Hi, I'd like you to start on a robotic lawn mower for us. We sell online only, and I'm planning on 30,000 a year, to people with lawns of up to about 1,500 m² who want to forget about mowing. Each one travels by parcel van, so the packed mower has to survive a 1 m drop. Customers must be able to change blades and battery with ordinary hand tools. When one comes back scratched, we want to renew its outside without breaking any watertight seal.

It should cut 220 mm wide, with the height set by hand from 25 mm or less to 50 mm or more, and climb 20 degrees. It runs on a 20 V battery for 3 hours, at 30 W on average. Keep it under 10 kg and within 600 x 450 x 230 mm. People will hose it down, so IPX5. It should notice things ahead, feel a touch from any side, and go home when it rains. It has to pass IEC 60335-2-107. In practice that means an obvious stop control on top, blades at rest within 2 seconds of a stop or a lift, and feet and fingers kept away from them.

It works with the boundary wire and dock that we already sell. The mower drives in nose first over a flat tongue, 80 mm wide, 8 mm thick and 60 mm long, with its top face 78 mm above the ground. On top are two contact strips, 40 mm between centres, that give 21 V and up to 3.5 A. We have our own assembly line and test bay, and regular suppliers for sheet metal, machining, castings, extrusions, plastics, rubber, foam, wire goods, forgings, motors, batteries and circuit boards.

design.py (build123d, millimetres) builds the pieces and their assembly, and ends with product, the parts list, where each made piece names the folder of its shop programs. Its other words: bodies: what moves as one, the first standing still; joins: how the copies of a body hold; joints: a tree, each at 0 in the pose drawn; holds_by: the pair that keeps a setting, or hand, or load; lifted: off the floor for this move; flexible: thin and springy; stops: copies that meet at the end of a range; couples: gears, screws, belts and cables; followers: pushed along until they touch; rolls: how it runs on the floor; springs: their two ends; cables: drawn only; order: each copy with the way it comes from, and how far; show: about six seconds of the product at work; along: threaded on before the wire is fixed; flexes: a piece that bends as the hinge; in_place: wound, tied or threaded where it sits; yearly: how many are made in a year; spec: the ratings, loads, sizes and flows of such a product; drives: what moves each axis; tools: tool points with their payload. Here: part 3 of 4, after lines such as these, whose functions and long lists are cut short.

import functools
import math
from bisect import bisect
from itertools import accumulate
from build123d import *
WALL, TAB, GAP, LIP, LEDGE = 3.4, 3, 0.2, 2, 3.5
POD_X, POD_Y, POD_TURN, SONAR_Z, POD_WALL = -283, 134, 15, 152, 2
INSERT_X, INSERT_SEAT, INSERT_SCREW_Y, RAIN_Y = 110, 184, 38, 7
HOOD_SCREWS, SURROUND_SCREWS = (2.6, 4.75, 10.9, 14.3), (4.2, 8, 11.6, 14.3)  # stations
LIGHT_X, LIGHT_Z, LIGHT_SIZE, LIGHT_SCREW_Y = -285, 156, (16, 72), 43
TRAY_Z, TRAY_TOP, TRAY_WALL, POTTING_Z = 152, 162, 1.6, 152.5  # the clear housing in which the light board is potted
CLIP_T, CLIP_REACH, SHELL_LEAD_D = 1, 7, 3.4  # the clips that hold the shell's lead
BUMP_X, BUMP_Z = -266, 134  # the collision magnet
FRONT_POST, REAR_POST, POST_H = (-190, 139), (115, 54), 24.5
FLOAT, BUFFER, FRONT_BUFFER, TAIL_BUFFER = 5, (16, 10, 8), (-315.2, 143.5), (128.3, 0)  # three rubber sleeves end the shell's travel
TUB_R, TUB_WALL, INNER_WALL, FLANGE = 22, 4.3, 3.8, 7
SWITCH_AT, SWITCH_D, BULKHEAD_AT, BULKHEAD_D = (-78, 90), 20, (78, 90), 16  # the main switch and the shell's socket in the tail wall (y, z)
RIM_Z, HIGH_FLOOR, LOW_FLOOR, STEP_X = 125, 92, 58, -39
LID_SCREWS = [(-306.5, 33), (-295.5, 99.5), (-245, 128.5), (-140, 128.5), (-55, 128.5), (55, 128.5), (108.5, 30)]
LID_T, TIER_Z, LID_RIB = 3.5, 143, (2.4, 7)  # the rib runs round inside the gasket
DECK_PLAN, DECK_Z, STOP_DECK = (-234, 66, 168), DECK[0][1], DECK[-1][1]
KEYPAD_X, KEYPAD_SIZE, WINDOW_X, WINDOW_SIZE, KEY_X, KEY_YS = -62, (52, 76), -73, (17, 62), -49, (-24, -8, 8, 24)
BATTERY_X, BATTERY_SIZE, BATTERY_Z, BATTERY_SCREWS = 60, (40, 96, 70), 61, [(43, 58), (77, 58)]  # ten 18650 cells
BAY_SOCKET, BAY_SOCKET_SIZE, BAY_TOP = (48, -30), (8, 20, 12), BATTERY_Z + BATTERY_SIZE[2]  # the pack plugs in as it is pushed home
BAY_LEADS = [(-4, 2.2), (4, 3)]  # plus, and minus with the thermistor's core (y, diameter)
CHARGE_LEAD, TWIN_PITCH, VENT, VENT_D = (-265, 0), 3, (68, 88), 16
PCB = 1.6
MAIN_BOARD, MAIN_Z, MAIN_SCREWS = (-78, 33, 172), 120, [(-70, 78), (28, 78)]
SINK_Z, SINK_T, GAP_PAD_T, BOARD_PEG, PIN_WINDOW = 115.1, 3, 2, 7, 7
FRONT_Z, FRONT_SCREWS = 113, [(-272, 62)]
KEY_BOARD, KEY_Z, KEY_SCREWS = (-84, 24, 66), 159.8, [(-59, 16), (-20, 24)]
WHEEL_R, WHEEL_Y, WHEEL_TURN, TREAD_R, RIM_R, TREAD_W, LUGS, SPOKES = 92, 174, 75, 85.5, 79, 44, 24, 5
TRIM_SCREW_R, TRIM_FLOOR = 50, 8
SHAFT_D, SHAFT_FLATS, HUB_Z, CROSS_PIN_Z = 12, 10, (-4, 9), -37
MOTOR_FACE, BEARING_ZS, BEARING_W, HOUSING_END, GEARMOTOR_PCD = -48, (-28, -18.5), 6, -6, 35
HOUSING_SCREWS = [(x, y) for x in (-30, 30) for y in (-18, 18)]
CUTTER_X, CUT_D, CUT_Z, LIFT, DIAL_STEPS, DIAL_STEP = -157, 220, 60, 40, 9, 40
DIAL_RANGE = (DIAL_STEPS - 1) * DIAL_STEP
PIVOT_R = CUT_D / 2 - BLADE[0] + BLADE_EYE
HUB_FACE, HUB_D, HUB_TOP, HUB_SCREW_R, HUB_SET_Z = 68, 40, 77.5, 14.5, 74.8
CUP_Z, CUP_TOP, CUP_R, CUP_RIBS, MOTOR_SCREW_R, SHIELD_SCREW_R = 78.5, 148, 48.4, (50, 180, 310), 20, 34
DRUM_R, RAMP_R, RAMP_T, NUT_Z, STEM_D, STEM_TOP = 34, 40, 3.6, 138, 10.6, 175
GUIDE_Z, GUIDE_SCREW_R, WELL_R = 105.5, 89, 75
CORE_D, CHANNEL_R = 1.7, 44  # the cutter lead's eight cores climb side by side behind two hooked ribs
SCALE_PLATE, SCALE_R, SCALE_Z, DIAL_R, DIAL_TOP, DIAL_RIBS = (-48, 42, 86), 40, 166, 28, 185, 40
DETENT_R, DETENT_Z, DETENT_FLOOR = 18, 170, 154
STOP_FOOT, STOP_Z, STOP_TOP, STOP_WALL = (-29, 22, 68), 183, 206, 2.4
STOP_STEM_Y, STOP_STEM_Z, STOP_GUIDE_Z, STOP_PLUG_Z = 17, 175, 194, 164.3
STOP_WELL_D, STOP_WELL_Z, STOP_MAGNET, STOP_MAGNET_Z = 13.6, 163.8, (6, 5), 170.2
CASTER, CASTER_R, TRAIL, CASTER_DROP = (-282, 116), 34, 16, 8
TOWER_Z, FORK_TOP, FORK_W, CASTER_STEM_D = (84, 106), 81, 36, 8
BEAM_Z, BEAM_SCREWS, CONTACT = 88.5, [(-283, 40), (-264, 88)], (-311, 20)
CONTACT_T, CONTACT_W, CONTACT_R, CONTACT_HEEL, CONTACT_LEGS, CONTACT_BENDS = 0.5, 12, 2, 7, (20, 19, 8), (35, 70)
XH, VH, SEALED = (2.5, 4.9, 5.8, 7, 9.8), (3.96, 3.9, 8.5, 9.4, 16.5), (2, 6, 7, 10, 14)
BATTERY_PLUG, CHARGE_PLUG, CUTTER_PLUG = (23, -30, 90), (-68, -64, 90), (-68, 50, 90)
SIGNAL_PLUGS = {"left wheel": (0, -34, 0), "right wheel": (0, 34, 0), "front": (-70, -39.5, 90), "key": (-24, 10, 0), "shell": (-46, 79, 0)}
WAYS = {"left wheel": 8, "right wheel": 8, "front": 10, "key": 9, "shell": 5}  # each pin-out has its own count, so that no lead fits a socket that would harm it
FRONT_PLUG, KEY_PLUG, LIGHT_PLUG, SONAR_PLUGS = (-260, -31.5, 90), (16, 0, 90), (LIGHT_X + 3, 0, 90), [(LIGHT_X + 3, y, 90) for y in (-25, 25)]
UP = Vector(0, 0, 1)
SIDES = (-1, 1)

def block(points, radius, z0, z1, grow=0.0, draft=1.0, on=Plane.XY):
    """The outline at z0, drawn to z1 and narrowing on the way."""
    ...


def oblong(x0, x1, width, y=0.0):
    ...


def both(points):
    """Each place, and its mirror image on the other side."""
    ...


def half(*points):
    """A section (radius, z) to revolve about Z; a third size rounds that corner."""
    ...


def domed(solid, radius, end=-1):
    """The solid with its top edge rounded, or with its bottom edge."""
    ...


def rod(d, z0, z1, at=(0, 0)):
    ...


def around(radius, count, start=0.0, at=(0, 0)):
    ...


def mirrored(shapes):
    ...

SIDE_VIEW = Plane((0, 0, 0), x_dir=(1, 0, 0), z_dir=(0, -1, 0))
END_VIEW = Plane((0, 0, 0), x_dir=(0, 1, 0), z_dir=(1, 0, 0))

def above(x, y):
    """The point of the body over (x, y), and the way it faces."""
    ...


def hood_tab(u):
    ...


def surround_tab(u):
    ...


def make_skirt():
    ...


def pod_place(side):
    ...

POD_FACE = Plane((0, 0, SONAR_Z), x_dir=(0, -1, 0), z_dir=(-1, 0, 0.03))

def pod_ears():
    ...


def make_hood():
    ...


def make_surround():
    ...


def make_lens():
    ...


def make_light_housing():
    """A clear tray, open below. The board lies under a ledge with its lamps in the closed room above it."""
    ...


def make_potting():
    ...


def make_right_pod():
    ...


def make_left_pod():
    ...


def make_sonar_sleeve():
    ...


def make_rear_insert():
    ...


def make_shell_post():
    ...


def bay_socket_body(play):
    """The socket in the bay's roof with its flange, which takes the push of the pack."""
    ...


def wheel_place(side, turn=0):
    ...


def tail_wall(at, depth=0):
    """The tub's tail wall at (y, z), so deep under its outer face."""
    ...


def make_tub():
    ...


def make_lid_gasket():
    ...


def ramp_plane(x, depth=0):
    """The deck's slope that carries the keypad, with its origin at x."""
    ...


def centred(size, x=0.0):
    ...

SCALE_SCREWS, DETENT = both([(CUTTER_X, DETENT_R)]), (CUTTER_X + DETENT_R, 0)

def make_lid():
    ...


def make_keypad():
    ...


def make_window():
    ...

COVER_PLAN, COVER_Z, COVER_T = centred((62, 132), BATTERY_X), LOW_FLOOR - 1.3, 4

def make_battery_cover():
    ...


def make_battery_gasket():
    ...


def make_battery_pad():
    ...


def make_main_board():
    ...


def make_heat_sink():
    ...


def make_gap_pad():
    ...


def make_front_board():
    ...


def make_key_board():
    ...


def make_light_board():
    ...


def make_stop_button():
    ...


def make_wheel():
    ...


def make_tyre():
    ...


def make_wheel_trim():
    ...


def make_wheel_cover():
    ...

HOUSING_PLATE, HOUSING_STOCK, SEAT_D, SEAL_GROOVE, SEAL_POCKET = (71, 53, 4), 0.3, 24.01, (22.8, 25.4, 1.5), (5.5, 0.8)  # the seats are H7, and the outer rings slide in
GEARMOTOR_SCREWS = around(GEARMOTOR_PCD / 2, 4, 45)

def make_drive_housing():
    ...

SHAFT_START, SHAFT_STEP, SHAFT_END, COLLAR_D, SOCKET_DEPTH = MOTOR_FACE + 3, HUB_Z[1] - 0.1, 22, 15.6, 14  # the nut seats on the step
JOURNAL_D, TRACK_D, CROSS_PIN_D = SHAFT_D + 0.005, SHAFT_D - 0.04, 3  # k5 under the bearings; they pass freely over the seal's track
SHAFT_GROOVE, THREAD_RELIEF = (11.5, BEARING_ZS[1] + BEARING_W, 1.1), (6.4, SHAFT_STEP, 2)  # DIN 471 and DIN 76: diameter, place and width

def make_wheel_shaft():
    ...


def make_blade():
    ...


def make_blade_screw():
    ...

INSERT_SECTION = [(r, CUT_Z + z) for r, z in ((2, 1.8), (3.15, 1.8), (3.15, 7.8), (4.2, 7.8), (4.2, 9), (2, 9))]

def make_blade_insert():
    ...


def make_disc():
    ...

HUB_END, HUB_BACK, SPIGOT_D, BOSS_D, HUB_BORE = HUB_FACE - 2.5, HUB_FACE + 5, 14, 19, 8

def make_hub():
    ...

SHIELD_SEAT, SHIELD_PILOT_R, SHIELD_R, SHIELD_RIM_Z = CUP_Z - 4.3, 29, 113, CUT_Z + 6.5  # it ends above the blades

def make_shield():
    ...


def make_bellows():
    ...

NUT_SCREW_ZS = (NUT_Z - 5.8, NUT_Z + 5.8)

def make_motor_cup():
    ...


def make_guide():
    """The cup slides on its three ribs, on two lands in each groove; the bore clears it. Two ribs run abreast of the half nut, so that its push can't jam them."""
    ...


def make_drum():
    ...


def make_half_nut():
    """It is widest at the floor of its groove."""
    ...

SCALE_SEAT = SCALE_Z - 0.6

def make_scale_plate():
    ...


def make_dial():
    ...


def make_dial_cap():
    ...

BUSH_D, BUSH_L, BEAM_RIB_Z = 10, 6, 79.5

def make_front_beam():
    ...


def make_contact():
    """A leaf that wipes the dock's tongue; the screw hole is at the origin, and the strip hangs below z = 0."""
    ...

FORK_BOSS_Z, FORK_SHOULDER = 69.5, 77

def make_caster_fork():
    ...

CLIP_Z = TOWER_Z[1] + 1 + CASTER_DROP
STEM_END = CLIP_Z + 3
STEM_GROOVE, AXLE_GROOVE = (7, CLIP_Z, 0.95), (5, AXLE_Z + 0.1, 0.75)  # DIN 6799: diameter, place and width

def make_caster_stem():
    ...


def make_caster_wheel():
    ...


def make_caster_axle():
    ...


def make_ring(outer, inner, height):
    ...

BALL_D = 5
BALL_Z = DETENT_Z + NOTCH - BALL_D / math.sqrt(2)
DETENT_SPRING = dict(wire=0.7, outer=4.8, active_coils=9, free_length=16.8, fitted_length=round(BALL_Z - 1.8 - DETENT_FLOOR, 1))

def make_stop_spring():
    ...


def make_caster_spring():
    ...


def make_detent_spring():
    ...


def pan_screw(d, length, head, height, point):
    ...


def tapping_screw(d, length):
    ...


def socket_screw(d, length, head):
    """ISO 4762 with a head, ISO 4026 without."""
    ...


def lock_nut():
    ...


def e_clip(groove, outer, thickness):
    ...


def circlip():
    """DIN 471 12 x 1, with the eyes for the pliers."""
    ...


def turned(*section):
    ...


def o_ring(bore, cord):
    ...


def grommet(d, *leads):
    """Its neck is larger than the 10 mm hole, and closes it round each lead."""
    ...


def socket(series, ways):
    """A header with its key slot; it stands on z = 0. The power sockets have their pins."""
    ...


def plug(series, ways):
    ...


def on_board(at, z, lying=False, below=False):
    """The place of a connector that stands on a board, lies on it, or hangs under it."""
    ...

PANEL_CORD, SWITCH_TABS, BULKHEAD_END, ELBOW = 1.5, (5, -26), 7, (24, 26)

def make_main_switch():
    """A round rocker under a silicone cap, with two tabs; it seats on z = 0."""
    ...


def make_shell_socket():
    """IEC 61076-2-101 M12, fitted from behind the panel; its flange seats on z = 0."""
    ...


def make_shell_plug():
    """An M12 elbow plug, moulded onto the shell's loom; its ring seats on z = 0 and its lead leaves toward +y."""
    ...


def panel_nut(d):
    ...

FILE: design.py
def make_lead_clip():
    """A P-clip; its tongue hangs under z = 0, and the lead runs along y."""
    loop = (CLIP_REACH, -CLIP_T - SHELL_LEAD_D / 2)
    with BuildPart() as clip:
        add([block(oblong(-3.5, CLIP_REACH, 7), 0, 0, -CLIP_T, draft=0), rod(SHELL_LEAD_D + 2 * CLIP_T, -3.5, 3.5, loop).moved(SIDE_VIEW.location)])
        add([rod(SHELL_LEAD_D, -4, 4, loop).moved(SIDE_VIEW.location), rod(3.2, 0, -CLIP_T)], mode=Mode.SUBTRACT)
    return clip.part


BLADE_PLUG_H = 8


def make_battery():
    top = BATTERY_SIZE[2]
    with BuildPart() as pack:
        add(domed(block(centred(BATTERY_SIZE), 8, 0, top, draft=0), 2))
        with Locations((BAY_SOCKET[0] - BATTERY_X, BAY_SOCKET[1])):
            add(block(centred(BAY_SOCKET_SIZE), 0, top, top + BLADE_PLUG_H, -1.5, 4))
    return pack.part


def make_bay_socket():
    reach, roof = BAY_SOCKET_SIZE[1] / 2, INNER_WALL + 0.05
    with BuildPart() as housing:
        add([bay_socket_body(0), *mirrored([block([(reach, roof), (reach + 0.7, roof), (reach, roof + 3.5)], 0, -2, 2, draft=0, on=END_VIEW)])])
        add([block(centred(BAY_SOCKET_SIZE), 0, 0, BLADE_PLUG_H + 0.5, -1.4, 4), *(rod(d + 0.2, BLADE_PLUG_H, BAY_SOCKET_SIZE[2], (0, y)) for y, d in BAY_LEADS)], mode=Mode.SUBTRACT)
    return housing.part


GEARMOTOR_L, MOTOR_L = 104, 58


def make_gearmotor():
    """42 mm brushless motor with a three-stage planetary gearbox; its face is at z = 0."""
    with BuildPart() as case:
        revolve(half((4.1, 2), (12.5, 2), (12.5, 0), (21, 0), (21, -9), (20.6, -9), (20.6, -10), (21, -10), (21, -43), (20, -43), (20, -46), (21, -46), (21, 12 - GEARMOTOR_L),
                     (20, 12 - GEARMOTOR_L), (19.5, -GEARMOTOR_L), (0, -GEARMOTOR_L), (0, -10.1), (4.1, -10.1)), Axis.Z)
        add([rod(3, 0, -8, at) for at in GEARMOTOR_SCREWS], mode=Mode.SUBTRACT)
    return case.part


def make_gearmotor_output():
    """Its slot drives the wheel shaft's pin and takes no thrust."""
    end = SHAFT_START - MOTOR_FACE + SOCKET_DEPTH - 1
    with BuildPart() as shaft:
        add(rod(7.98, -10, end))
        add(block(centred((10, CROSS_PIN_D + 0.1)), 0, CROSS_PIN_Z - MOTOR_FACE - 2.2, end, draft=0), mode=Mode.SUBTRACT)
    return shaft.part


def make_cutter_motor():
    """57 mm brushless motor, shaft down, with its face at z = 0; the rotor runs in two 608 bearings."""
    with BuildPart() as stator:
        revolve(half((4.05, -2), (11, -2), (11, 0), (28.5, 0), (28.5, 9), (28, 9), (28, MOTOR_L - 12), (28.5, MOTOR_L - 12), (28.5, MOTOR_L - 5), (26, MOTOR_L - 3), (13, MOTOR_L - 3), (12, MOTOR_L), (0, MOTOR_L),
                     (0, MOTOR_L - 2), (4.05, MOTOR_L - 2), (4.05, MOTOR_L - 11.9), (14.5, MOTOR_L - 11.9), (14.5, 9.9), (4.05, 9.9)), Axis.Z)
        add([rod(4, 0, 8.5, at) for at in around(MOTOR_SCREW_R, 4, 45)], mode=Mode.SUBTRACT)
    return stator.part


MOTOR_Z = CUP_Z + 3
ROTOR_END = HUB_END - MOTOR_Z


def make_cutter_rotor():
    with BuildPart() as rotor:
        add([rod(7.98, ROTOR_END, MOTOR_L - 3), rod(28, 10, MOTOR_L - 12)])
        add([Solid.make_box(2, 8, HUB_TOP - HUB_END, Plane((3.2, -4, ROTOR_END))), rod(4, ROTOR_END, ROTOR_END + 11)], mode=Mode.SUBTRACT)
    return rotor.part


def down(x, y, z):
    """The place of a screw that is driven downward."""
    return Location((x, y, z))


def up(x, y, z):
    return Location((x, y, z), (180, 0, 0))


def radial(r, z):
    return Plane((r, 0, z), x_dir=(0, 1, 0), z_dir=(1, 0, 0)).location


def lifted(z):
    return Location((0, 0, z))


CUTTER = Location((CUTTER_X, 0, 0))
MAIN_TOP = MAIN_Z + PCB
UPRIGHT = [on_board(at, MAIN_TOP) for at in SIGNAL_PLUGS.values()]
LYING = [on_board(FRONT_PLUG, FRONT_Z + PCB, lying=True), on_board(KEY_PLUG, KEY_Z + PCB, lying=True)]

LIGHT_PLACES = [on_board(at, LIGHT_Z, below=True) for at in (LIGHT_PLUG, *SONAR_PLUGS)]
HOOD_SEATS, SURROUND_SEATS = ([tuple(tab_at(u)[2] - UP * TAB) for u in places] for tab_at, places in ((hood_tab, HOOD_SCREWS), (surround_tab, SURROUND_SCREWS)))
CLIPPED = [HOOD_SEATS[3], SURROUND_SEATS[1], SURROUND_SEATS[0]]  # the screws on the right that also hold a clip
CLIPS = [Location(seat, turn) for seat, turn in zip(CLIPPED, (-90, -90, -70))]
SHELL_PLUG = tail_wall(BULKHEAD_AT, -BULKHEAD_END)
RAIN_Z = above(INSERT_X, RAIN_Y)[0].Z + 3.8 - 12

if __name__ == "__main__":
    small, large = tapping_screw(2.9, 9.5), tapping_screw(3.5, 13)
    m4_pan, m4_washer, m3_cap = pan_screw(4, 10, 8, 3.1, 0.5), make_ring(9, 4.3, 0.8), socket_screw(3, 10, 5.5)
    wheels, drives = [wheel_place(side, WHEEL_TURN) for side in SIDES], [wheel_place(side) for side in SIDES]
    sonars = [pod_place(1) * POD_FACE.location]
    sonars.insert(0, Plane((POD_X, -POD_Y, SONAR_Z), z_dir=[v * s for v, s in zip(Plane(sonars[0]).z_dir, (1, -1, 1))]).location)
    casters = [Location((x, y, 0)) for x, y in both([CASTER])]
    axles = [place * Location((TRAIL, 0, CASTER_R), (90, 0, 0)) for place in casters]
    pivots = [CUTTER * Location((0, 0, 0), 120 * k) * Location((PIVOT_R, 0, CUT_Z)) for k in range(3)]
    posts, stems = both([FRONT_POST, REAR_POST]), both([(0, STOP_STEM_Y)])
    post, sleeve, sonar, pin = make_shell_post(), make_sonar_sleeve(), turned((0, 1), (6.6, 1), (7, 0.6), (7, -8), (0, -8)), make_ring(3, 0, 12)
    wheel, tyre, trim, cover, housing, shaft = make_wheel(), make_tyre(), make_wheel_trim(), make_wheel_cover(), make_drive_housing(), make_wheel_shaft()
    gearmotor, output, cross_pin, shaft_clip, screw_seal = make_gearmotor(), make_gearmotor_output(), make_ring(CROSS_PIN_D + 0.06, 1.8, 14), circlip(), o_ring(3, 1)
    outer_ring = turned((7.95, 0.4), (10.4, 0.4), (10.4, 0), (12, 0), (12, 6), (10.4, 6), (10.4, 5.6), (7.95, 5.6))
    inner_ring = turned((6, 0.3), (6.3, 0), (7.9, 0), (7.9, 6), (6.3, 6), (6, 5.7))
    lip_seal = turned((5.8, 3), (8, 1), (8.6, 1.6), (7.6, 3.8), (10.8, 3.8), (10.8, 0), (12.1, 0), (12.1, 5), (6, 5))
    spacer = turned((1.85, -3), (2.5, -3), (2.5, 0), (4.5, 0), (4.5, 0.8), (1.85, 0.8))
    blanking_plug = turned((0, -1), (6.5, -1), (6.5, 0), (5.15, 0), (5.15, 0.5), (5.55, 1.2), (4.9, 2.5), (3.4, 2.5), (3.4, 0.5), (0, 0.5))
    fork, caster_stem, roller, axle, contact = make_caster_fork(), make_caster_stem(), make_caster_wheel(), make_caster_axle(), make_contact()
    bush, blade, blade_screw, insert = turned((4.03, -BUSH_L), (5.03, -BUSH_L), (5.03, 0), (7.5, 0), (7.5, 1), (4.03, 1)), make_blade(), make_blade_screw(), make_blade_insert()
    stem_clip, axle_clip, lift_magnet, caster_spring = e_clip(7, 14, 0.9), e_clip(5, 11, 0.7), make_ring(8, 0, 10), make_caster_spring()
    membrane, buffer, lead_clip = make_ring(VENT_D + 8, 0, 0.3), make_ring(*BUFFER), make_lead_clip()
    bearing_spacer = make_ring(15, SHAFT_D + 0.1, BEARING_ZS[1] - BEARING_ZS[0] - BEARING_W)
    m8_washer, m8_nut, flange_seal = make_ring(16, 8.4, 1.6), lock_nut(), o_ring(46, 2)
    signal_socket, signal_plug, sensor_socket, sensor_plug = socket(XH, WAYS["left wheel"]), plug(XH, WAYS["left wheel"]), socket(SEALED, 2), plug(SEALED, 2)
    front_plug, key_plug = plug(XH, WAYS["front"]), plug(XH, WAYS["key"])
    assembly = Compound(children=[
        Location() * make_tub(),  # Tub-1
        lifted(RIM_Z - 3) * make_lid_gasket(),  # Lid gasket-1
        Location() * make_lid(),  # Lid-1
        *[down(*at, RIM_Z + LID_T) * large for at in both(LID_SCREWS)],  # Lid screw
        ramp_plane(KEYPAD_X, 0.8).location * make_keypad(),  # Keypad-1
        ramp_plane(KEYPAD_X, 0.8).location * make_window(),  # Window-1
        *[Location((*at, TIER_Z)) * membrane for at in both([VENT])],  # Vent membrane
        Location((*CHARGE_LEAD, HIGH_FLOOR)) * grommet(1.8, *both([(0, TWIN_PITCH / 2)])),  # Twin grommet-1
        tail_wall(SWITCH_AT) * make_main_switch(),  # Main switch-1
        tail_wall(SWITCH_AT, -0.5) * o_ring(SWITCH_D + 2, PANEL_CORD),  # Switch seal-1
        tail_wall(SWITCH_AT, TUB_WALL + 3) * panel_nut(SWITCH_D),  # Switch nut-1
        tail_wall(BULKHEAD_AT, TUB_WALL) * make_shell_socket(),  # Shell socket-1
        tail_wall(BULKHEAD_AT, TUB_WALL + 0.5) * o_ring(BULKHEAD_D + 2, PANEL_CORD),  # Socket seal-1
        tail_wall(BULKHEAD_AT) * panel_nut(BULKHEAD_D),  # Socket nut-1
        SHELL_PLUG * make_shell_plug(),  # Shell plug-1
        lifted(SINK_Z) * make_heat_sink(),  # Heat sink-1
        lifted(SINK_Z + SINK_T) * make_gap_pad(),  # Gap pad-1
        lifted(MAIN_Z) * make_main_board(),  # Main board-1
        lifted(FRONT_Z) * make_front_board(),  # Front board-1
        lifted(KEY_Z) * make_key_board(),  # Key board-1
        lifted(LIGHT_Z) * make_light_board(),  # Light board-1
        Location() * make_light_housing(),  # Light housing-1
        Location() * make_potting(),  # Potting-1
        *[down(*at, MAIN_Z + PCB) * small for at in both(MAIN_SCREWS)],  # Main board screw
        *[down(*at, FRONT_Z + PCB) * small for at in both(FRONT_SCREWS)],  # Front board screw
        *[up(*at, KEY_Z) * small for at in both(KEY_SCREWS)],  # Key board screw
        *[up(*at, TRAY_Z) * small for at in both([(LIGHT_X, LIGHT_SCREW_Y)])],  # Light board screw
        on_board(BATTERY_PLUG, MAIN_TOP) * socket(VH, 3),  # Battery socket-1
        on_board(BATTERY_PLUG, MAIN_TOP) * plug(VH, 3),  # Battery plug-1
        on_board(CHARGE_PLUG, MAIN_TOP) * socket(VH, 2),  # Charge socket-1
        on_board(CHARGE_PLUG, MAIN_TOP) * plug(VH, 2),  # Charge plug-1
        on_board(CUTTER_PLUG, MAIN_TOP) * socket(VH, 8),  # Cutter socket-1
        on_board(CUTTER_PLUG, MAIN_TOP) * plug(VH, 8),  # Cutter plug-1
        *[place * signal_socket for place in UPRIGHT[:2]],  # Signal socket
        *[place * signal_plug for place in UPRIGHT[:2]],  # Signal plug
        UPRIGHT[2] * socket(XH, WAYS["front"]),  # Front socket-1
        LYING[0] * socket(XH, WAYS["front"]),  # Front edge socket-1
        *[place * front_plug for place in (UPRIGHT[2], LYING[0])],  # Front plug
        UPRIGHT[3] * socket(XH, WAYS["key"]),  # Key socket-1
        LYING[1] * socket(XH, WAYS["key"]),  # Key edge socket-1
        *[place * key_plug for place in (UPRIGHT[3], LYING[1])],  # Key plug
        UPRIGHT[4] * socket(XH, WAYS["shell"]),  # Loom socket-1
        UPRIGHT[4] * plug(XH, WAYS["shell"]),  # Loom plug-1
        LIGHT_PLACES[0] * socket(SEALED, 4),  # Light socket-1
        LIGHT_PLACES[0] * plug(SEALED, 4),  # Light plug-1
        *[place * sensor_socket for place in LIGHT_PLACES[1:]],  # Sensor socket
        *[place * sensor_plug for place in LIGHT_PLACES[1:]],  # Sensor plug
        Location((BATTERY_X, 0, BATTERY_Z)) * make_battery(),  # Battery-1
        Location((*BAY_SOCKET, BAY_TOP)) * make_bay_socket(),  # Bay socket-1
        lifted(COVER_Z) * make_battery_pad(),  # Battery pad-1
        lifted(COVER_Z) * make_battery_gasket(),  # Battery gasket-1
        Location() * make_battery_cover(),  # Battery cover-1
        *[up(*at, COVER_Z - COVER_T) * large for at in both(BATTERY_SCREWS)],  # Battery screw
        Location() * make_stop_button(),  # Stop button-1
        lifted(STOP_DECK) * make_stop_spring(),  # Stop spring-1
        lifted(STOP_MAGNET_Z) * make_ring(STOP_MAGNET[0], 0, STOP_MAGNET[1]),  # Stop magnet-1
        *[up(*at, STOP_STEM_Z) * m4_washer for at in stems],  # Stop washer
        *[up(*at, STOP_STEM_Z - 0.8) * large for at in stems],  # Stop screw
        *[Location((*at, STOP_PLUG_Z)) * blanking_plug for at in stems],  # Blanking plug
        Location() * make_skirt(),  # Skirt-1
        Location() * make_hood(),  # Hood-1
        Location() * make_surround(),  # Surround-1
        Location() * make_lens(),  # Lens-1
        pod_place(-1) * make_left_pod(),  # Left pod-1
        pod_place(1) * make_right_pod(),  # Right pod-1
        *[place * sleeve for place in sonars],  # Sonar sleeve
        *[place * sonar for place in sonars],  # Transducer
        Location() * make_rear_insert(),  # Rear insert-1
        *[Location((*at, RAIN_Z)) * pin for at in both([(INSERT_X, RAIN_Y)])],  # Rain electrode
        Location((BUMP_X, 0, BUMP_Z)) * make_ring(10, 0, 3),  # Bump magnet-1
        *[up(x, y, z - CLIP_T * ((x, y, z) in CLIPPED)) * small for x, y, z in both(HOOD_SEATS)],  # Hood screw
        *[up(x, y, z - CLIP_T * ((x, y, z) in CLIPPED)) * small for x, y, z in both(SURROUND_SEATS)],  # Surround screw
        *[place * lead_clip for place in CLIPS],  # Lead clip
        *[up(x, y, z - TAB) * small for x, y, z in both([tuple(ear) for ear in pod_ears()])],  # Pod screw
        *[up(*at, INSERT_SEAT - TAB) * small for at in both([(INSERT_X, INSERT_SCREW_Y)])],  # Insert screw
        *[Location((*at, RIM_Z)) * post for at in posts],  # Shell post
        *[up(*at, RIM_Z + POST_H - 3) * spacer for at in posts],  # Post spacer
        *[up(*at, RIM_Z + POST_H - 3.8) * large for at in posts],  # Post screw
        *[up(*at, RIM_Z - BUSH_L) * bush for at in posts],  # Post bush
        *[Location(at) * buffer for at in (*both([(*FRONT_BUFFER, HIGH_FLOOR)]), (*TAIL_BUFFER, RIM_Z))],  # Buffer
        *[place * housing for place in drives],  # Drive housing
        *[place * lifted(MOTOR_FACE) * gearmotor for place in drives],  # Gearmotor
        *[place * lifted(MOTOR_FACE) * output for place in wheels],  # Gearmotor output
        *[place * down(*at, MOTOR_FACE + 4) * m3_cap for place in drives for at in GEARMOTOR_SCREWS],  # Gearmotor screw
        *[place * Location((*at, MOTOR_FACE + SEAL_POCKET[1] / 2)) * screw_seal for place in drives for at in GEARMOTOR_SCREWS],  # Screw seal
        *[place * lifted(MOTOR_FACE + 0.7) * flange_seal for place in drives],  # Flange seal
        *[place * down(*at, MOTOR_FACE + 4) * large for place in drives for at in HOUSING_SCREWS],  # Housing screw
        *[place * lifted(z) * outer_ring for place in drives for z in BEARING_ZS],  # Bearing outer ring
        *[place * lifted(z) * inner_ring for place in drives for z in BEARING_ZS],  # Bearing inner ring
        *[place * lifted(BEARING_ZS[0] + BEARING_W) * bearing_spacer for place in drives],  # Bearing spacer
        *[place * lifted(HOUSING_END - 5) * lip_seal for place in drives],  # Shaft seal
        *[place * shaft for place in wheels],  # Wheel shaft
        *[place * radial(-7, CROSS_PIN_Z) * cross_pin for place in wheels],  # Cross pin
        *[place * lifted(SHAFT_GROOVE[1]) * shaft_clip for place in wheels],  # Shaft clip
        *[place * wheel for place in wheels],  # Wheel
        *[place * tyre for place in wheels],  # Tyre
        *[place * trim for place in wheels],  # Wheel trim
        *[place * down(*at, TRIM_FLOOR + 2) * small for place in wheels for at in around(TRIM_SCREW_R, SPOKES)],  # Trim screw
        *[place * lifted(HUB_Z[1]) * m8_washer for place in wheels],  # Wheel washer
        *[place * lifted(HUB_Z[1] + 1.6) * m8_nut for place in wheels],  # Wheel nut
        *[place * cover for place in wheels],  # Wheel cover
        CUTTER * make_guide(),  # Guide-1
        *[CUTTER * down(*at, GUIDE_Z + 3) * large for at in around(GUIDE_SCREW_R, 6, 30)],  # Guide screw
        CUTTER * make_bellows(),  # Bellows-1
        CUTTER * make_motor_cup(),  # Motor cup-1
        CUTTER * make_half_nut(),  # Half nut-1
        *[CUTTER * radial(CUP_R - 0.02, z) * small for z in NUT_SCREW_ZS],  # Half nut screw
        CUTTER * make_drum(),  # Height screw-1
        CUTTER * lifted(DECK_Z - 1) * o_ring(10, 1.5),  # Stem seal-1
        CUTTER * make_scale_plate(),  # Scale plate-1
        *[down(*at, SCALE_SEAT) * small for at in SCALE_SCREWS],  # Scale screw
        Location((*DETENT, DETENT_FLOOR)) * make_detent_spring(),  # Detent spring-1
        Location((*DETENT, BALL_Z)) * Sphere(BALL_D / 2),  # Detent ball-1
        CUTTER * make_dial(),  # Dial-1
        CUTTER * down(0, 0, STEM_TOP + 2.5) * large,  # Dial screw-1
        CUTTER * make_dial_cap(),  # Dial cap-1
        CUTTER * lifted(MOTOR_Z - 0.75) * o_ring(50, 2),  # Motor seal-1
        CUTTER * lifted(MOTOR_Z) * make_cutter_motor(),  # Cutter motor-1
        CUTTER * lifted(MOTOR_Z) * make_cutter_rotor(),  # Cutter rotor-1
        *[CUTTER * up(*at, CUP_Z) * m4_pan for at in around(MOTOR_SCREW_R, 4, 45)],  # Motor screw
        CUTTER * make_shield(),  # Shield-1
        *[CUTTER * up(*at, SHIELD_SEAT) * large for at in around(SHIELD_SCREW_R, 4, 20)],  # Shield screw
        CUTTER * make_hub(),  # Hub-1
        CUTTER * radial(9.2, HUB_SET_Z) * socket_screw(3, 6, 0),  # Hub set screw-1
        CUTTER * up(0, 0, HUB_END) * m4_washer,  # Hub washer-1
        CUTTER * up(0, 0, HUB_END - 0.8) * m4_pan,  # Hub screw-1
        CUTTER * make_disc(),  # Disc-1
        *[CUTTER * up(*at, HUB_FACE - 3) * pan_screw(4, 8, 8, 3.1, 0.5) for at in around(HUB_SCREW_R, 3, 60)],  # Disc screw
        *[place * lifted(-CUT_Z) * insert for place in pivots],  # Blade insert
        *[place * lifted(1) * m4_washer for place in pivots],  # Blade washer
        *[place * blade for place in pivots],  # Blade
        *[place * lifted(1) * blade_screw for place in pivots],  # Blade screw
        Location() * make_front_beam(),  # Front beam-1
        *[up(*at, BEAM_Z) * large for at in both(BEAM_SCREWS)],  # Beam screw
        *[Location((*at, BEAM_Z)) * contact for at in both([CONTACT])],  # Charging contact
        *[up(*at, BEAM_Z - CONTACT_T) * small for at in both([CONTACT])],  # Contact screw
        *[place * end * bush for place in casters for end in (up(0, 0, TOWER_Z[0]), down(0, 0, TOWER_Z[1]))],  # Caster bush
        *[place * fork for place in casters],  # Caster fork
        *[place * caster_stem for place in casters],  # Caster stem
        *[place * lifted(FORK_SHOULDER) * caster_spring for place in casters],  # Caster spring
        *[place * lifted(CLIP_Z) * stem_clip for place in casters],  # Stem clip
        *[place * lifted(STEM_END) * lift_magnet for place in casters],  # Lift magnet
        *[place * roller for place in axles],  # Caster wheel
        *[place * axle for place in axles],  # Caster axle
        *[place * lifted(AXLE_GROOVE[1]) * axle_clip for place in axles],  # Axle clip
    ])


def made(folder, material, finish, **more):
    return {"folder": folder, "material": material, "finish": finish, **more}


def stainless(name):
    return {"bought": name, "material": "stainless steel 304", "finish": "stainless steel"}


def tapped(d, pitch, places, z0, z1):
    return [{"male": False, "d": d, "pitch": pitch, "from": [x, y, z0], "to": [x, y, z1]} for x, y in places]


def fine_thread(male, d, z0, z1):
    return {"male": male, "d": d, "pitch": 1, "from": [0, 0, z0], "to": [0, 0, z1]}


def copies(name, first, last=None):
    """Copies 1 to first, or first to last."""
    return [f"{name}-{k}" for k in (range(first, last + 1) if last else range(1, first + 1))]


def put(names, way=None, travel=None):
    step = {"put": [names] if isinstance(names, str) else names}
    return {**step, "from": list(way), "travel": travel} if way else step


def bent_way(name, *moves):
    return {"put": [name], "path": [[round(v, 3) for v in move] for move in moves]}


def group(name, *steps):
    return {"group": name, "steps": list(steps)}


TOP, BOTTOM, REAR, TAIL_WAY = (0, 0, 1), (0, 0, -1), (1, 0, 0), Plane(SHELL_PLUG).z_dir
BLACK, DARK, GREY, GREEN, RED = "#1d1d20 plastic", "#45444c plastic", "#9aa3b2 plastic", "#8fd63a plastic", "#d8323a plastic"
GEARMOTOR = "brushless geared motor 42 mm, 18 V 20 W, 100:1 in three stages, 33 rpm, with Hall sensors and a slotted 8 mm shaft"
CUTTER_MOTOR = "brushless motor 57 mm, 18 V 50 W, 2300 rpm, with Hall sensors and shaft seal"
NAMES = {-1: "left", 1: "right"}


def drive_steps(k, side):
    out, back, rings = (0, side, 0), (0, -side, 0), lambda n: [f"Bearing outer ring-{n}", f"Bearing inner ring-{n}"]
    pin_way = Plane(wheel_place(side, WHEEL_TURN)).x_dir
    # Each bearing is pressed on by its inner ring while the shaft stands on its collar; the gearmotor slides on last
    return [group(f"drive {k}", put(f"Wheel shaft-{k}"), put(f"Cross pin-{k}", pin_way, 20), put(rings(2 * k - 1), out, 55), put(f"Bearing spacer-{k}", out, 50),
                  put(f"Drive housing-{k}", out, 80), put(rings(2 * k), out, 45), put(f"Shaft clip-{k}", out, 40), put(f"Shaft seal-{k}", out, 40),
                  put(copies("Screw seal", 4 * k - 3, 4 * k), back, 10), put([f"Gearmotor-{k}", f"Gearmotor output-{k}"], back, 25),
                  put(copies("Gearmotor screw", 4 * k - 3, 4 * k), out, 50), put(f"Flange seal-{k}", back, 115)),
            put(f"@drive {k}", out, 120), put(copies("Housing screw", 4 * k - 3, 4 * k), out, 20)]


def wheel_steps(k, side):
    out = (0, side, 0)
    return [group(f"wheel {k}", put(f"Wheel-{k}"), put(f"Tyre-{k}", out, 55), put(f"Wheel trim-{k}", out, 25), put(copies("Trim screw", 5 * k - 4, 5 * k), out, 25)),
            put(f"@wheel {k}", out, 65), put(f"Wheel washer-{k}", out, 25), put(f"Wheel nut-{k}", out, 25), put(f"Wheel cover-{k}", out, 30)]


def caster_steps(k):
    return [group(f"caster {k}", put(f"Caster fork-{k}"), put(f"Caster stem-{k}", TOP, 20), put(f"Caster wheel-{k}", BOTTOM, 60),
                  put(f"Caster axle-{k}", (0, 1, 0), 45), put(f"Axle clip-{k}", (-1, 0, 0), 15), put(f"Caster spring-{k}", TOP, 50))]


def sonar_steps(k, side):
    way = Plane(pod_place(1) * POD_FACE.location).z_dir
    way = (way.X, side * way.Y, way.Z)
    return [put(f"{NAMES[side].capitalize()} pod-1", BOTTOM, 80), put(f"Sonar sleeve-{k}", way, 15), put(f"Transducer-{k}", way, 15)]


def lead(d, finish, *points):
    """A cable through points (body, x, y, z); it runs the way that a point gives, or else that from the point before to the one after."""
    at = [Vector(*p[1:4]) for p in points]
    ways = [((at[k] - at[max(k - 1, 0)]).normalized() if k else Vector()) + ((at[k + 1] - at[k]).normalized() if k < len(at) - 1 else Vector()) for k in range(len(at))]
    return {"d": d, "finish": finish, "through": [[p[0], list(p[1:4]), [round(v, 3) for v in (Vector(p[4]) if p[4:] else way).normalized()]] for p, way in zip(points, ways)]}


def straight(x, y, z0, z1):
    """An upright run through a grommet or out of a socket."""
    return [(x, y, z, TOP if z1 > z0 else BOTTOM) for z in (z0, z1)]


def mouth(place, series=XH, body="frame", clear=0):
    """Where the lead leaves a plug."""
    return (body, *(round(v, 1) for v in (place * lifted(series[-1] + clear)).position))


def placed(place, x, y, z, way, body="frame"):
    """A point of a cable and its way, both given in a piece's coordinates."""
    at = (place * Location((x, y, z))).position
    return (body, *(round(v, 1) for v in at), tuple((place * Location(way)).position - place.position))


def in_pod(side, x, y, z):
    at = (pod_place(1) * Location((x, y, z))).position
    return ("shell", round(at.X, 1), round(side * at.Y, 1), z)


def frame(*points):
    return [("frame", *p) for p in points]


def shell(*points):
    return [("shell", *p) for p in points]


def into(place, series=XH, body="frame"):
    return [mouth(place, series, body, 2), mouth(place, series, body)]


def out_of_bay(k):
    return straight(BAY_SOCKET[0], BAY_SOCKET[1] + BAY_LEADS[k][0], BAY_TOP + BLADE_PLUG_H, BAY_TOP + BAY_SOCKET_SIZE[2])


def onto_switch(side):
    return [placed(tail_wall(SWITCH_AT), side * SWITCH_TABS[0], 0, SWITCH_TABS[1] - clear, (0, 0, side)) for clear in (6, 0)]


def out_of_elbow(x):
    return [placed(SHELL_PLUG, x, ELBOW[1] + clear, ELBOW[0] - 7, (0, 1, 0)) for clear in (0, 5)]


def through_clip(k):
    return placed(CLIPS[k], CLIP_REACH, 0, -CLIP_T - SHELL_LEAD_D / 2, (0, -1, 0), "shell")


def cutter_core(k):
    """One core of the cutter lead: flat up the cup's wall and over its rim, then tied in a bundle that loops to the plug."""
    x, (y, z) = round(CUTTER_X + CORE_D * (3.5 - k), 2), (round(v, 1) for v in around(2.3, 8)[k])
    start = (round((x + CUTTER_X) / 2, 2), 85 + CORE_D * (k % 2))
    rise = [*((start[0], r, start[1]) for r in (28.4, 39)), (start[0], CHANNEL_R, 91), *straight(x, CHANNEL_R, 100, CUP_TOP), (x, 52, 153)]
    return lead(CORE_D, "black rubber", *(("carriage", *p) for p in rise),
                *frame((x, 70, 146), (-146, 86 + y, 126 + z), (-124, 86 + y, 119 + z), (-100, 68 + y, 136 + z), (-82, 54 + 2 * y, 150 + z)),
                *into(on_board(CUTTER_PLUG, MAIN_TOP) * Location((VH[0] * (k - 3.5), 0, 0)), VH))


def plugged(name, *numbers):
    return [(f"{name} socket-{k}", f"{name} plug-{k}") for k in numbers]


def board_steps(board, way):
    """A board with its sockets, built aside."""
    return group(board, put(board), put([socket_ for socket_, _ in PLUGGED[board]], way, 12))


SIDED = list(enumerate(SIDES, 1))
BATTERY_WAYS = [on_board(BATTERY_PLUG, MAIN_TOP) * Location((x, 0, 0)) for x in (-VH[0], VH[0] / 2)]
PLUGGED = {"Main board-1": [*plugged("Battery", 1), *plugged("Charge", 1), *plugged("Cutter", 1), *plugged("Signal", 1, 2), *plugged("Front", 1), *plugged("Key", 1), *plugged("Loom", 1)],
           "Light board-1": [*plugged("Light", 1), *plugged("Sensor", 1, 2)],
           "Front board-1": [("Front edge socket-1", "Front plug-2")], "Key board-1": [("Key edge socket-1", "Key plug-2")]}

product = {
    "name": "Robotic lawn mower",
    "yearly": 30000,
    "pieces": {
        "Skirt": made("skirt", "ASA", "#2a292e plastic"),
        "Hood": made("hood", "ASA", GREY),
        "Surround": made("surround", "ASA", DARK),
        "Lens": made("lens", "PC", "#e4e4f0 plastic"),
        "Light housing": made("light_housing", "PC", "clear"),
        "Left pod": made("left_pod", "ASA", "#8b92a2 plastic"),
        "Right pod": made("right_pod", "ASA", "#8b92a2 plastic"),
        "Sonar sleeve": made("sonar_sleeve", "silicone", "#747b8c plastic"),
        "Rear insert": made("rear_insert", "ASA", BLACK),
        "Shell post": made("shell_post", "rubber EPDM", "black rubber"),
        "Tub": made("tub", "PP-GF30", BLACK),
        "Lid": made("lid", "ASA", DARK),
        "Lid gasket": made("lid_gasket", "silicone", "#d9dde0 plastic"),  # 30 Shore A
        "Keypad": made("keypad", "PET", "#3a3a42 plastic"),
        "Window": made("window", "PC", "#55565f plastic"),
        "Battery cover": made("battery_cover", "PP-GF30", BLACK),
        "Battery gasket": made("battery_gasket", "foam", "dark grey foam"),  # closed-cell EPDM
        "Battery pad": made("battery_pad", "foam", "dark grey foam"),
        "Heat sink": made("heat_sink", "aluminium 5052-H32", "aluminium"),
        "Gap pad": made("gap_pad", "silicone", "#8fb4d8 plastic"),
        "Main board": made("main_board", "FR4", "green"),
        "Front board": made("front_board", "FR4", "green"),
        "Key board": made("key_board", "FR4", "green"),
        "Light board": made("light_board", "FR4", "green"),
        "Stop button": made("stop_button", "ASA", RED),
        "Stop spring": made("stop_spring", "stainless steel 304", "stainless steel"),
        "Drive housing": made("drive_housing", "aluminium A380", "aluminium"),
        "Wheel shaft": made("wheel_shaft", "stainless steel 303", "stainless steel",
                            threads=[{"male": True, "d": 8, "pitch": 1.25, "from": [0, 0, sum(THREAD_RELIEF[1:])], "to": [0, 0, SHAFT_END]}]),
        "Wheel": made("wheel", "PA6-GF30", BLACK),
        "Tyre": made("tyre", "TPU", "#26272b plastic"),
        "Wheel trim": made("wheel_trim", "ASA", GREEN),
        "Wheel cover": made("wheel_cover", "PP", BLACK),
        "Guide": made("guide", "PP-GF30", BLACK),
        "Bellows": made("bellows", "rubber EPDM", "black rubber"),
        "Motor cup": made("motor_cup", "PA6-GF30", BLACK),
        "Half nut": made("half_nut", "PA6-GF30", BLACK),
        "Height screw": made("height_screw", "acetal (POM)", "#ecece4 plastic"),
        "Scale plate": made("scale_plate", "ASA", DARK),
        "Detent spring": made("detent_spring", "stainless steel 304", "stainless steel"),
        "Dial": made("dial", "ASA", BLACK),
        "Dial cap": made("dial_cap", "ASA", DARK),
        "Shield": made("shield", "PP-GF30", BLACK),
        "Hub": made("hub", "aluminium 6061-T6", "aluminium", threads=[*tapped(4, 0.7, around(HUB_SCREW_R, 3, 60), HUB_FACE, HUB_BACK),
                                                                      {"male": False, "d": 3, "pitch": 0.5, "from": [4, 0, HUB_SET_Z], "to": [BOSS_D / 2, 0, HUB_SET_Z]}]),
        "Disc": made("disc", "PA6-GF30", BLACK),
        "Blade": made("blade", "stainless steel 420", "stainless steel"),
        "Blade screw": made("blade_screw", "stainless steel 304", "stainless steel", threads=[{"male": True, "d": 4, "pitch": 0.7, "from": [0, 0, 0.7], "to": [0, 0, 7]}]),
        "Front beam": made("front_beam", "PA6-GF30", BLACK),
        "Charging contact": made("charging_contact", "phosphor bronze", "nickel"),
        "Caster fork": made("caster_fork", "PA6-GF30", BLACK),
        "Caster stem": made("caster_stem", "stainless steel 304", "stainless steel"),
        "Caster spring": made("caster_spring", "stainless steel 304", "stainless steel"),
        "Caster wheel": made("caster_wheel", "PA6", BLACK),
        "Caster axle": made("caster_axle", "stainless steel 304", "stainless steel"),
        "Gearmotor": {"bought": GEARMOTOR, "material": "steel", "finish": "zinc steel", "grams": 740, "threads": tapped(3, 0.5, GEARMOTOR_SCREWS, 0, -8)},
        "Gearmotor output": {"bought": GEARMOTOR, "material": "steel", "finish": "steel", "grams": 10},
        "Cutter motor": {"bought": CUTTER_MOTOR, "material": "steel", "finish": "zinc steel", "grams": 480, "threads": tapped(4, 0.7, around(MOTOR_SCREW_R, 4, 45), 0, 8.5)},
        "Cutter rotor": {"bought": CUTTER_MOTOR, "material": "steel", "finish": "steel", "grams": 170, "threads": tapped(4, 0.7, [(0, 0)], ROTOR_END, ROTOR_END + 11)},
        "Battery": {"bought": "lithium-ion battery pack 5S2P, 20 V 7 Ah, with protection board, thermistor and 3-pole blade plug", "material": "PVC", "finish": "#1f5fc0 plastic", "grams": 575},
        "Bay socket": {"bought": "snap-in 3-pole blade socket, 15 A", "material": "PA6", "finish": "black plastic", "grams": 4},
        **{f"{name} {part}": {"bought": f"JST {series} {ways}-way keyed {part}, {amps} A", "material": "PA6", "finish": "#ecece4 plastic", "grams": round(0.04 * amps * ways + 0.3, 1)}
           for name, series, ways, amps in (("Battery", "VH", 3, 10), ("Charge", "VH", 2, 10), ("Cutter", "VH", 8, 10), ("Signal", "XH", WAYS["left wheel"], 3),
                                            ("Front", "XH", WAYS["front"], 3), ("Key", "XH", WAYS["key"], 3), ("Loom", "XH", WAYS["shell"], 3)) for part in ("socket", "plug")},
        **{f"{name} {part}": {"bought": f"waterproof {ways}-way keyed {part}, 2 mm pitch, IPX7, 3 A", "material": "PA6", "finish": "#ecece4 plastic", "grams": 0.3 * ways}
           for name, ways in (("Light", 4), ("Sensor", 2)) for part in ("socket", "plug")},
        "Potting": {"bought": "polyurethane potting resin", "material": "TPU", "finish": "black plastic", "grams": 4},
        "Main switch": {"bought": "sealed round rocker switch M20, IP66, 24 V 16 A, with two 4.8 mm tabs", "material": "PA6", "finish": "black plastic", "grams": 9,
                        "threads": [fine_thread(True, SWITCH_D, -1, -12)]},

        "Shell socket": {"bought": "M12 A-coded 5-way panel socket, rear mounting M16, IP67, 4 A", "material": "brass C360", "finish": "nickel", "grams": 16,
                         "threads": [fine_thread(True, BULKHEAD_D, 1, TUB_WALL + BULKHEAD_END), fine_thread(False, 12, TUB_WALL + BULKHEAD_END - 7.5, TUB_WALL + BULKHEAD_END)]},
        "Shell plug": {"bought": "M12 A-coded 5-way elbow plug, moulded on, IP67, 4 A", "material": "PA6", "finish": "black plastic", "grams": 14, "threads": [fine_thread(True, 12, 0, -7)]},
        **{f"{name} nut": {"bought": f"panel nut M{d} x 1", "material": "brass C360", "finish": "nickel", "grams": 4, "threads": [fine_thread(False, d, 0, 3)]}
           for name, d in (("Switch", SWITCH_D), ("Socket", BULKHEAD_D))},
        "Lead clip": {"bought": "nylon P-clip for a 3.4 mm lead", "material": "PA6", "finish": "black plastic", "grams": 0.2},
        "Buffer": {"bought": "rubber buffer sleeve 16 x 10 x 8", "material": "rubber EPDM", "finish": "black rubber", "grams": 1.1},
        **{f"{name} edge socket": {"bought": f"JST XH {ways}-way keyed side-entry socket, 3 A", "material": "PA6", "finish": "#ecece4 plastic", "grams": round(0.12 * ways + 0.3, 1)}
           for name, ways in (("Front", WAYS["front"]), ("Key", WAYS["key"]))},
        "Transducer": {"bought": "sealed ultrasonic transducer 40 kHz, 14 x 9", "material": "aluminium", "finish": "white paint", "grams": 4},
        "Vent membrane": {"bought": "self-adhesive high-flow breather vent 24 mm, 10 l/min at 70 mbar, on a polyester carrier", "material": "PET", "finish": "white plastic", "grams": 0.2},
        **{name: {"bought": f"rubber {what} for a 10 mm hole", "material": "rubber EPDM", "finish": "black rubber", "grams": grams}
           for name, what, grams in (("Twin grommet", "sealing grommet, 2 x 1.8,", 0.7), ("Blanking plug", "blanking plug", 0.3))},
        **{f"{name} bush": {"bought": "flanged plain bearing 8 x 10 x 7", "material": "acetal (POM)", "finish": "#d8d2a8 plastic", "grams": 0.5} for name in ("Caster", "Post")},
        "Shaft seal": {"bought": "radial lip seal 12 x 24 x 5", "material": "rubber NBR", "finish": "black rubber", "grams": 3},
        **{f"Bearing {ring_} ring": {"bought": "sealed ball bearing 6901-2RS, 12 x 24 x 6", "material": "bearing steel 100Cr6", "finish": "steel", "grams": grams} for ring_, grams in (("outer", 7), ("inner", 4))},
        "Bearing spacer": {**stainless("spacer ring 12 x 15 x 3.5"), "grams": 1.7},
        "Switch seal": {"bought": "ORING 22x1.5"},
        "Socket seal": {"bought": "ORING 18x1.5"},
        "Flange seal": {"bought": "ORING 46x2"},
        "Screw seal": {"bought": "ORING 3x1"},
        "Motor seal": {"bought": "ORING 50x2"},
        "Stem seal": {"bought": "ORING 10x1.5"},
        "Stop magnet": {"bought": "MAGNET 6x5"},
        "Lift magnet": {"bought": "MAGNET 8x10"},
        "Bump magnet": {"bought": "MAGNET 10x3"},
        "Blade insert": {"bought": "headed mould-in insert M4, knurled, 6.3 x 7.2", "material": "brass C360", "finish": "brass", "grams": 1.4,
                         "threads": tapped(4, 0.7, [(0, 0)], INSERT_SECTION[0][1], INSERT_SECTION[-1][1])},
        "Detent ball": stainless("BALL 5"),
        "Rain electrode": {**stainless("grooved pin ISO 8740 3 x 12"), "grams": 0.7},
        "Cross pin": {**stainless("spring pin ISO 8752 3 x 14"), "grams": 0.5},
        "Shaft clip": {**stainless("circlip DIN 471 12 x 1"), "grams": 0.5, "flexible": True},
        "Post spacer": {**stainless("flanged spacer 5 x 3.7 x 3, flange 9"), "grams": 0.5},
        "Stem clip": stainless("DIN6799 7"),
        "Axle clip": stainless("DIN6799 5"),
        "Wheel nut": stainless("ISO7040 M8"),
        "Wheel washer": stainless("ISO7089 M8"),
        # The machine screws, and the blade screws, come with a locking patch on their threads
        "Gearmotor screw": stainless("ISO4762 M3x10"),
        "Hub set screw": stainless("ISO4026 M3x6"),
        "Disc screw": stainless("ISO7045 M4x8"),
        **{f"{name} screw": stainless("ISO7045 M4x10") for name in ("Motor", "Hub")},
        **{f"{name} washer": stainless("ISO7089 M4") for name in ("Stop", "Hub", "Blade")},
        **{f"{name} screw": stainless("TAPPING 3.5x13") for name in ("Lid", "Battery", "Post", "Housing", "Guide", "Dial", "Shield", "Beam", "Stop")},
        **{f"{name} screw": stainless("TAPPING 2.9x9.5") for name in ("Main board", "Front board", "Key board", "Light board", "Hood", "Surround", "Pod", "Insert",
                                                                      "Trim", "Half nut", "Scale", "Contact")},
    },
    "bodies": {
        "frame": ["Tub-1"],
        "shell": ["Skirt-1", "Hood-1", "Surround-1", "Lens-1", "Left pod-1", "Right pod-1", "Rear insert-1", "Light board-1", "Light housing-1", "Potting-1", "Bump magnet-1", *copies("Lead clip", 3),
                  *(c for pair in PLUGGED["Light board-1"] for c in pair),
                  *(c for name in ("Sonar sleeve", "Transducer", "Rain electrode", "Light board screw", "Insert screw") for c in copies(name, 2)),
                  *(c for name in ("Pod screw", "Post screw", "Post spacer") for c in copies(name, 4)), *copies("Hood screw", 8), *copies("Surround screw", 8)],
        **{f"{NAMES[side]} wheel": [*(f"{name}-{k}" for name in ("Wheel", "Tyre", "Wheel trim", "Wheel cover", "Wheel shaft", "Wheel nut", "Wheel washer", "Cross pin", "Shaft clip", "Bearing spacer", "Gearmotor output")),
                                    *copies("Trim screw", 5 * k - 4, 5 * k), *copies("Bearing inner ring", 2 * k - 1, 2 * k)] for k, side in SIDED},
        "carriage": ["Motor cup-1", "Half nut-1", "Motor seal-1", "Cutter motor-1", "Shield-1", *copies("Half nut screw", 2), *copies("Motor screw", 4), *copies("Shield screw", 4)],
        "cutter": ["Cutter rotor-1", "Hub-1", "Hub set screw-1", "Hub washer-1", "Hub screw-1", "Disc-1", *(c for name in ("Disc screw", "Blade insert", "Blade washer", "Blade screw") for c in copies(name, 3))],
        **{f"blade {k}": [f"Blade-{k}"] for k in (1, 2, 3)},
        "dial": ["Dial-1", "Dial cap-1", "Dial screw-1", "Height screw-1"],
        "detent": ["Detent ball-1"],
        "stop": ["Stop button-1", "Stop magnet-1", *copies("Stop washer", 2), *copies("Stop screw", 2)],
        **{f"{NAMES[side]} fork": [f"{name}-{k}" for name in ("Caster fork", "Caster stem", "Stem clip", "Lift magnet", "Caster axle", "Axle clip")] for k, side in SIDED},
        **{f"{NAMES[side]} roller": [f"Caster wheel-{k}"] for k, side in SIDED},
    },
    "joins": [
        ["Keypad-1", "Lid-1", "glue"], ["Window-1", "Lid-1", "glue"], *([vent, "Lid-1", "glue"] for vent in copies("Vent membrane", 2)),
        ["Twin grommet-1", "Tub-1", "snap"], ["Bay socket-1", "Tub-1", "snap"], ["Potting-1", "Light housing-1", "glue"], ["Potting-1", "Light board-1", "glue"],
        ["Buffer-1", "Front beam-1", "press"], ["Buffer-2", "Front beam-1", "press"], ["Buffer-3", "Tub-1", "press"],
        ["Lens-1", "Surround-1", "glue"], ["Bump magnet-1", "Surround-1", "glue"], ["Stop magnet-1", "Stop button-1", "glue"], ["Dial cap-1", "Dial-1", "snap"],
        # The plugs are held by their own catches
        *(join for board, pairs in PLUGGED.items() for socket_, plug_ in pairs for join in ([socket_, board, "solder"], [plug_, socket_, "press"])),
        # All four posts are pushed onto a boss of the hood or the skirt and screwed there
        *(join for k in range(1, 5) for join in ([f"Shell post-{k}", "Tub-1", "snap"], [f"Post bush-{k}", f"Shell post-{k}", "press"])), ["Shell post-1", "Hood-1", "press"],
        *([insert, "Disc-1", "overmould"] for insert in copies("Blade insert", 3)),
        *([bush, "Front beam-1", "press"] for bush in copies("Caster bush", 4)),
        *([f"Bearing inner ring-{n}", f"Wheel shaft-{(n + 1) // 2}", "press"] for n in range(1, 5)),
        *(join for k, side in SIDED for join in (
            [f"Sonar sleeve-{k}", f"{NAMES[side].capitalize()} pod-1", "snap"], [f"Transducer-{k}", f"Sonar sleeve-{k}", "press"], [f"Rain electrode-{k}", "Rear insert-1", "press"],
            [f"Shaft seal-{k}", f"Drive housing-{k}", "press"], [f"Tyre-{k}", f"Wheel-{k}", "overmould"], [f"Wheel cover-{k}", f"Wheel trim-{k}", "snap"],
            [f"Caster stem-{k}", f"Caster fork-{k}", "press"], [f"Stem clip-{k}", f"Caster stem-{k}", "snap"], [f"Axle clip-{k}", f"Caster axle-{k}", "snap"],
            [f"Lift magnet-{k}", f"Caster stem-{k}", "glue"], [f"Blanking plug-{k}", "Lid-1", "press"], [f"Shaft clip-{k}", f"Wheel shaft-{k}", "snap"],
            [f"Cross pin-{k}", f"Wheel shaft-{k}", "press"])),
    ],
    "joints": [
        *({"name": f"{NAMES[side]} wheel", "type": "hinge", "on": "frame", "moves": f"{NAMES[side]} wheel", "at": [0, side * WHEEL_Y, WHEEL_R], "axis": [0, -1, 0]} for side in SIDES),
        {"name": "dial", "type": "hinge", "on": "frame", "moves": "dial", "at": [CUTTER_X, 0, SCALE_Z], "axis": TOP, "range": [-DIAL_RANGE, 0], "holds_by": ["Detent ball-1", "Dial-1"]},
        {"name": "detent", "type": "slide", "on": "frame", "moves": "detent", "at": [*DETENT, BALL_Z], "axis": TOP, "range": [-1.6, 0]},
        {"name": "height", "type": "slide", "on": "frame", "moves": "carriage", "at": [CUTTER_X, 0, GUIDE_Z], "axis": TOP, "range": [-LIFT, 0]},
        {"name": "cutter", "type": "hinge", "on": "carriage", "moves": "cutter", "at": [CUTTER_X, 0, MOTOR_Z], "axis": TOP},
        *({"name": f"blade {k}", "type": "hinge", "on": "cutter", "moves": f"blade {k}", "at": [*at, CUT_Z], "axis": TOP}
          for k, at in enumerate(around(PIVOT_R, 3, 0, (CUTTER_X, 0)), 1)),
        {"name": "stop", "type": "slide", "on": "frame", "moves": "stop", "at": [0, 0, STOP_Z], "axis": TOP, "range": [STOP_DECK - STOP_Z, 0]},
        *({"name": f"{NAMES[side]} caster", "type": "turn-slide", "on": "frame", "moves": f"{NAMES[side]} fork", "at": [CASTER[0], side * CASTER[1], TOWER_Z[0]], "axis": TOP,
           "range": [-CASTER_DROP, 0], "lifted": True} for side in SIDES),
        *({"name": f"{NAMES[side]} roller", "type": "hinge", "on": f"{NAMES[side]} fork", "moves": f"{NAMES[side]} roller",
           "at": [CASTER[0] + TRAIL, side * CASTER[1], CASTER_R], "axis": [0, -1, 0]} for side in SIDES),
        # The shell floats 5 mm to each side too, and all four posts bend alike
        {"name": "bump", "type": "slide", "on": "frame", "moves": "shell", "at": [FRONT_POST[0], -FRONT_POST[1], RIM_Z + POST_H / 2], "axis": REAR, "range": [-FLOAT, FLOAT], "flexes": "Shell post-1"},
    ],
    "stops": [
        {"joint": "dial", "at": 0, "between": ["Dial-1", "Scale plate-1"]}, {"joint": "dial", "at": -DIAL_RANGE, "between": ["Dial-1", "Scale plate-1"]},
        {"joint": "height", "at": -LIFT, "between": ["Motor cup-1", "Guide-1"]},
        {"joint": "stop", "at": 0, "between": ["Stop washer-1", "Lid-1"]}, {"joint": "stop", "at": STOP_DECK - STOP_Z, "between": ["Stop button-1", "Lid-1"]},
        {"joint": "bump", "at": FLOAT, "between": ["Skirt-1", "Buffer-1"]}, {"joint": "bump", "at": -FLOAT, "between": ["Skirt-1", "Buffer-3"]},
    ],
    "couples": [{"follows": "height", "drive": "dial", "ratio": LIFT / DIAL_RANGE, "between": ["Half nut-1", "Height screw-1"], "left": True}],
    "followers": [{"joint": "detent", "between": ["Detent ball-1", "Dial-1"], "toward": 1}],
    "springs": [
        {"copy": "Stop spring-1", "from": ["frame", [0, 0, STOP_DECK]], "to": ["stop", [0, 0, STOP_TOP - STOP_WALL]]},
        *({"copy": f"Caster spring-{k}", "from": ["frame", [CASTER[0], side * CASTER[1], BEAM_Z]], "to": [f"{NAMES[side]} fork", [CASTER[0], side * CASTER[1], FORK_SHOULDER]]} for k, side in SIDED),
        {"copy": "Detent spring-1", "from": ["frame", [*DETENT, DETENT_FLOOR]], "to": ["detent", [*DETENT, DETENT_FLOOR + DETENT_SPRING["fitted_length"]]]},
        # The bellows is a seal that stretches with the carriage; it pulls with about 5 N at the lowest step
        {"copy": "Bellows-1", "from": ["frame", [CUTTER_X, 0, GUIDE_Z]], "to": ["carriage", [CUTTER_X, 0, CUP_Z]]},
        *({"copy": f"Shell post-{k}", "from": ["frame", [*at, RIM_Z]], "to": ["shell", [*at, RIM_Z + POST_H]]} for k, at in enumerate(both([FRONT_POST, REAR_POST]), 1)),
    ],
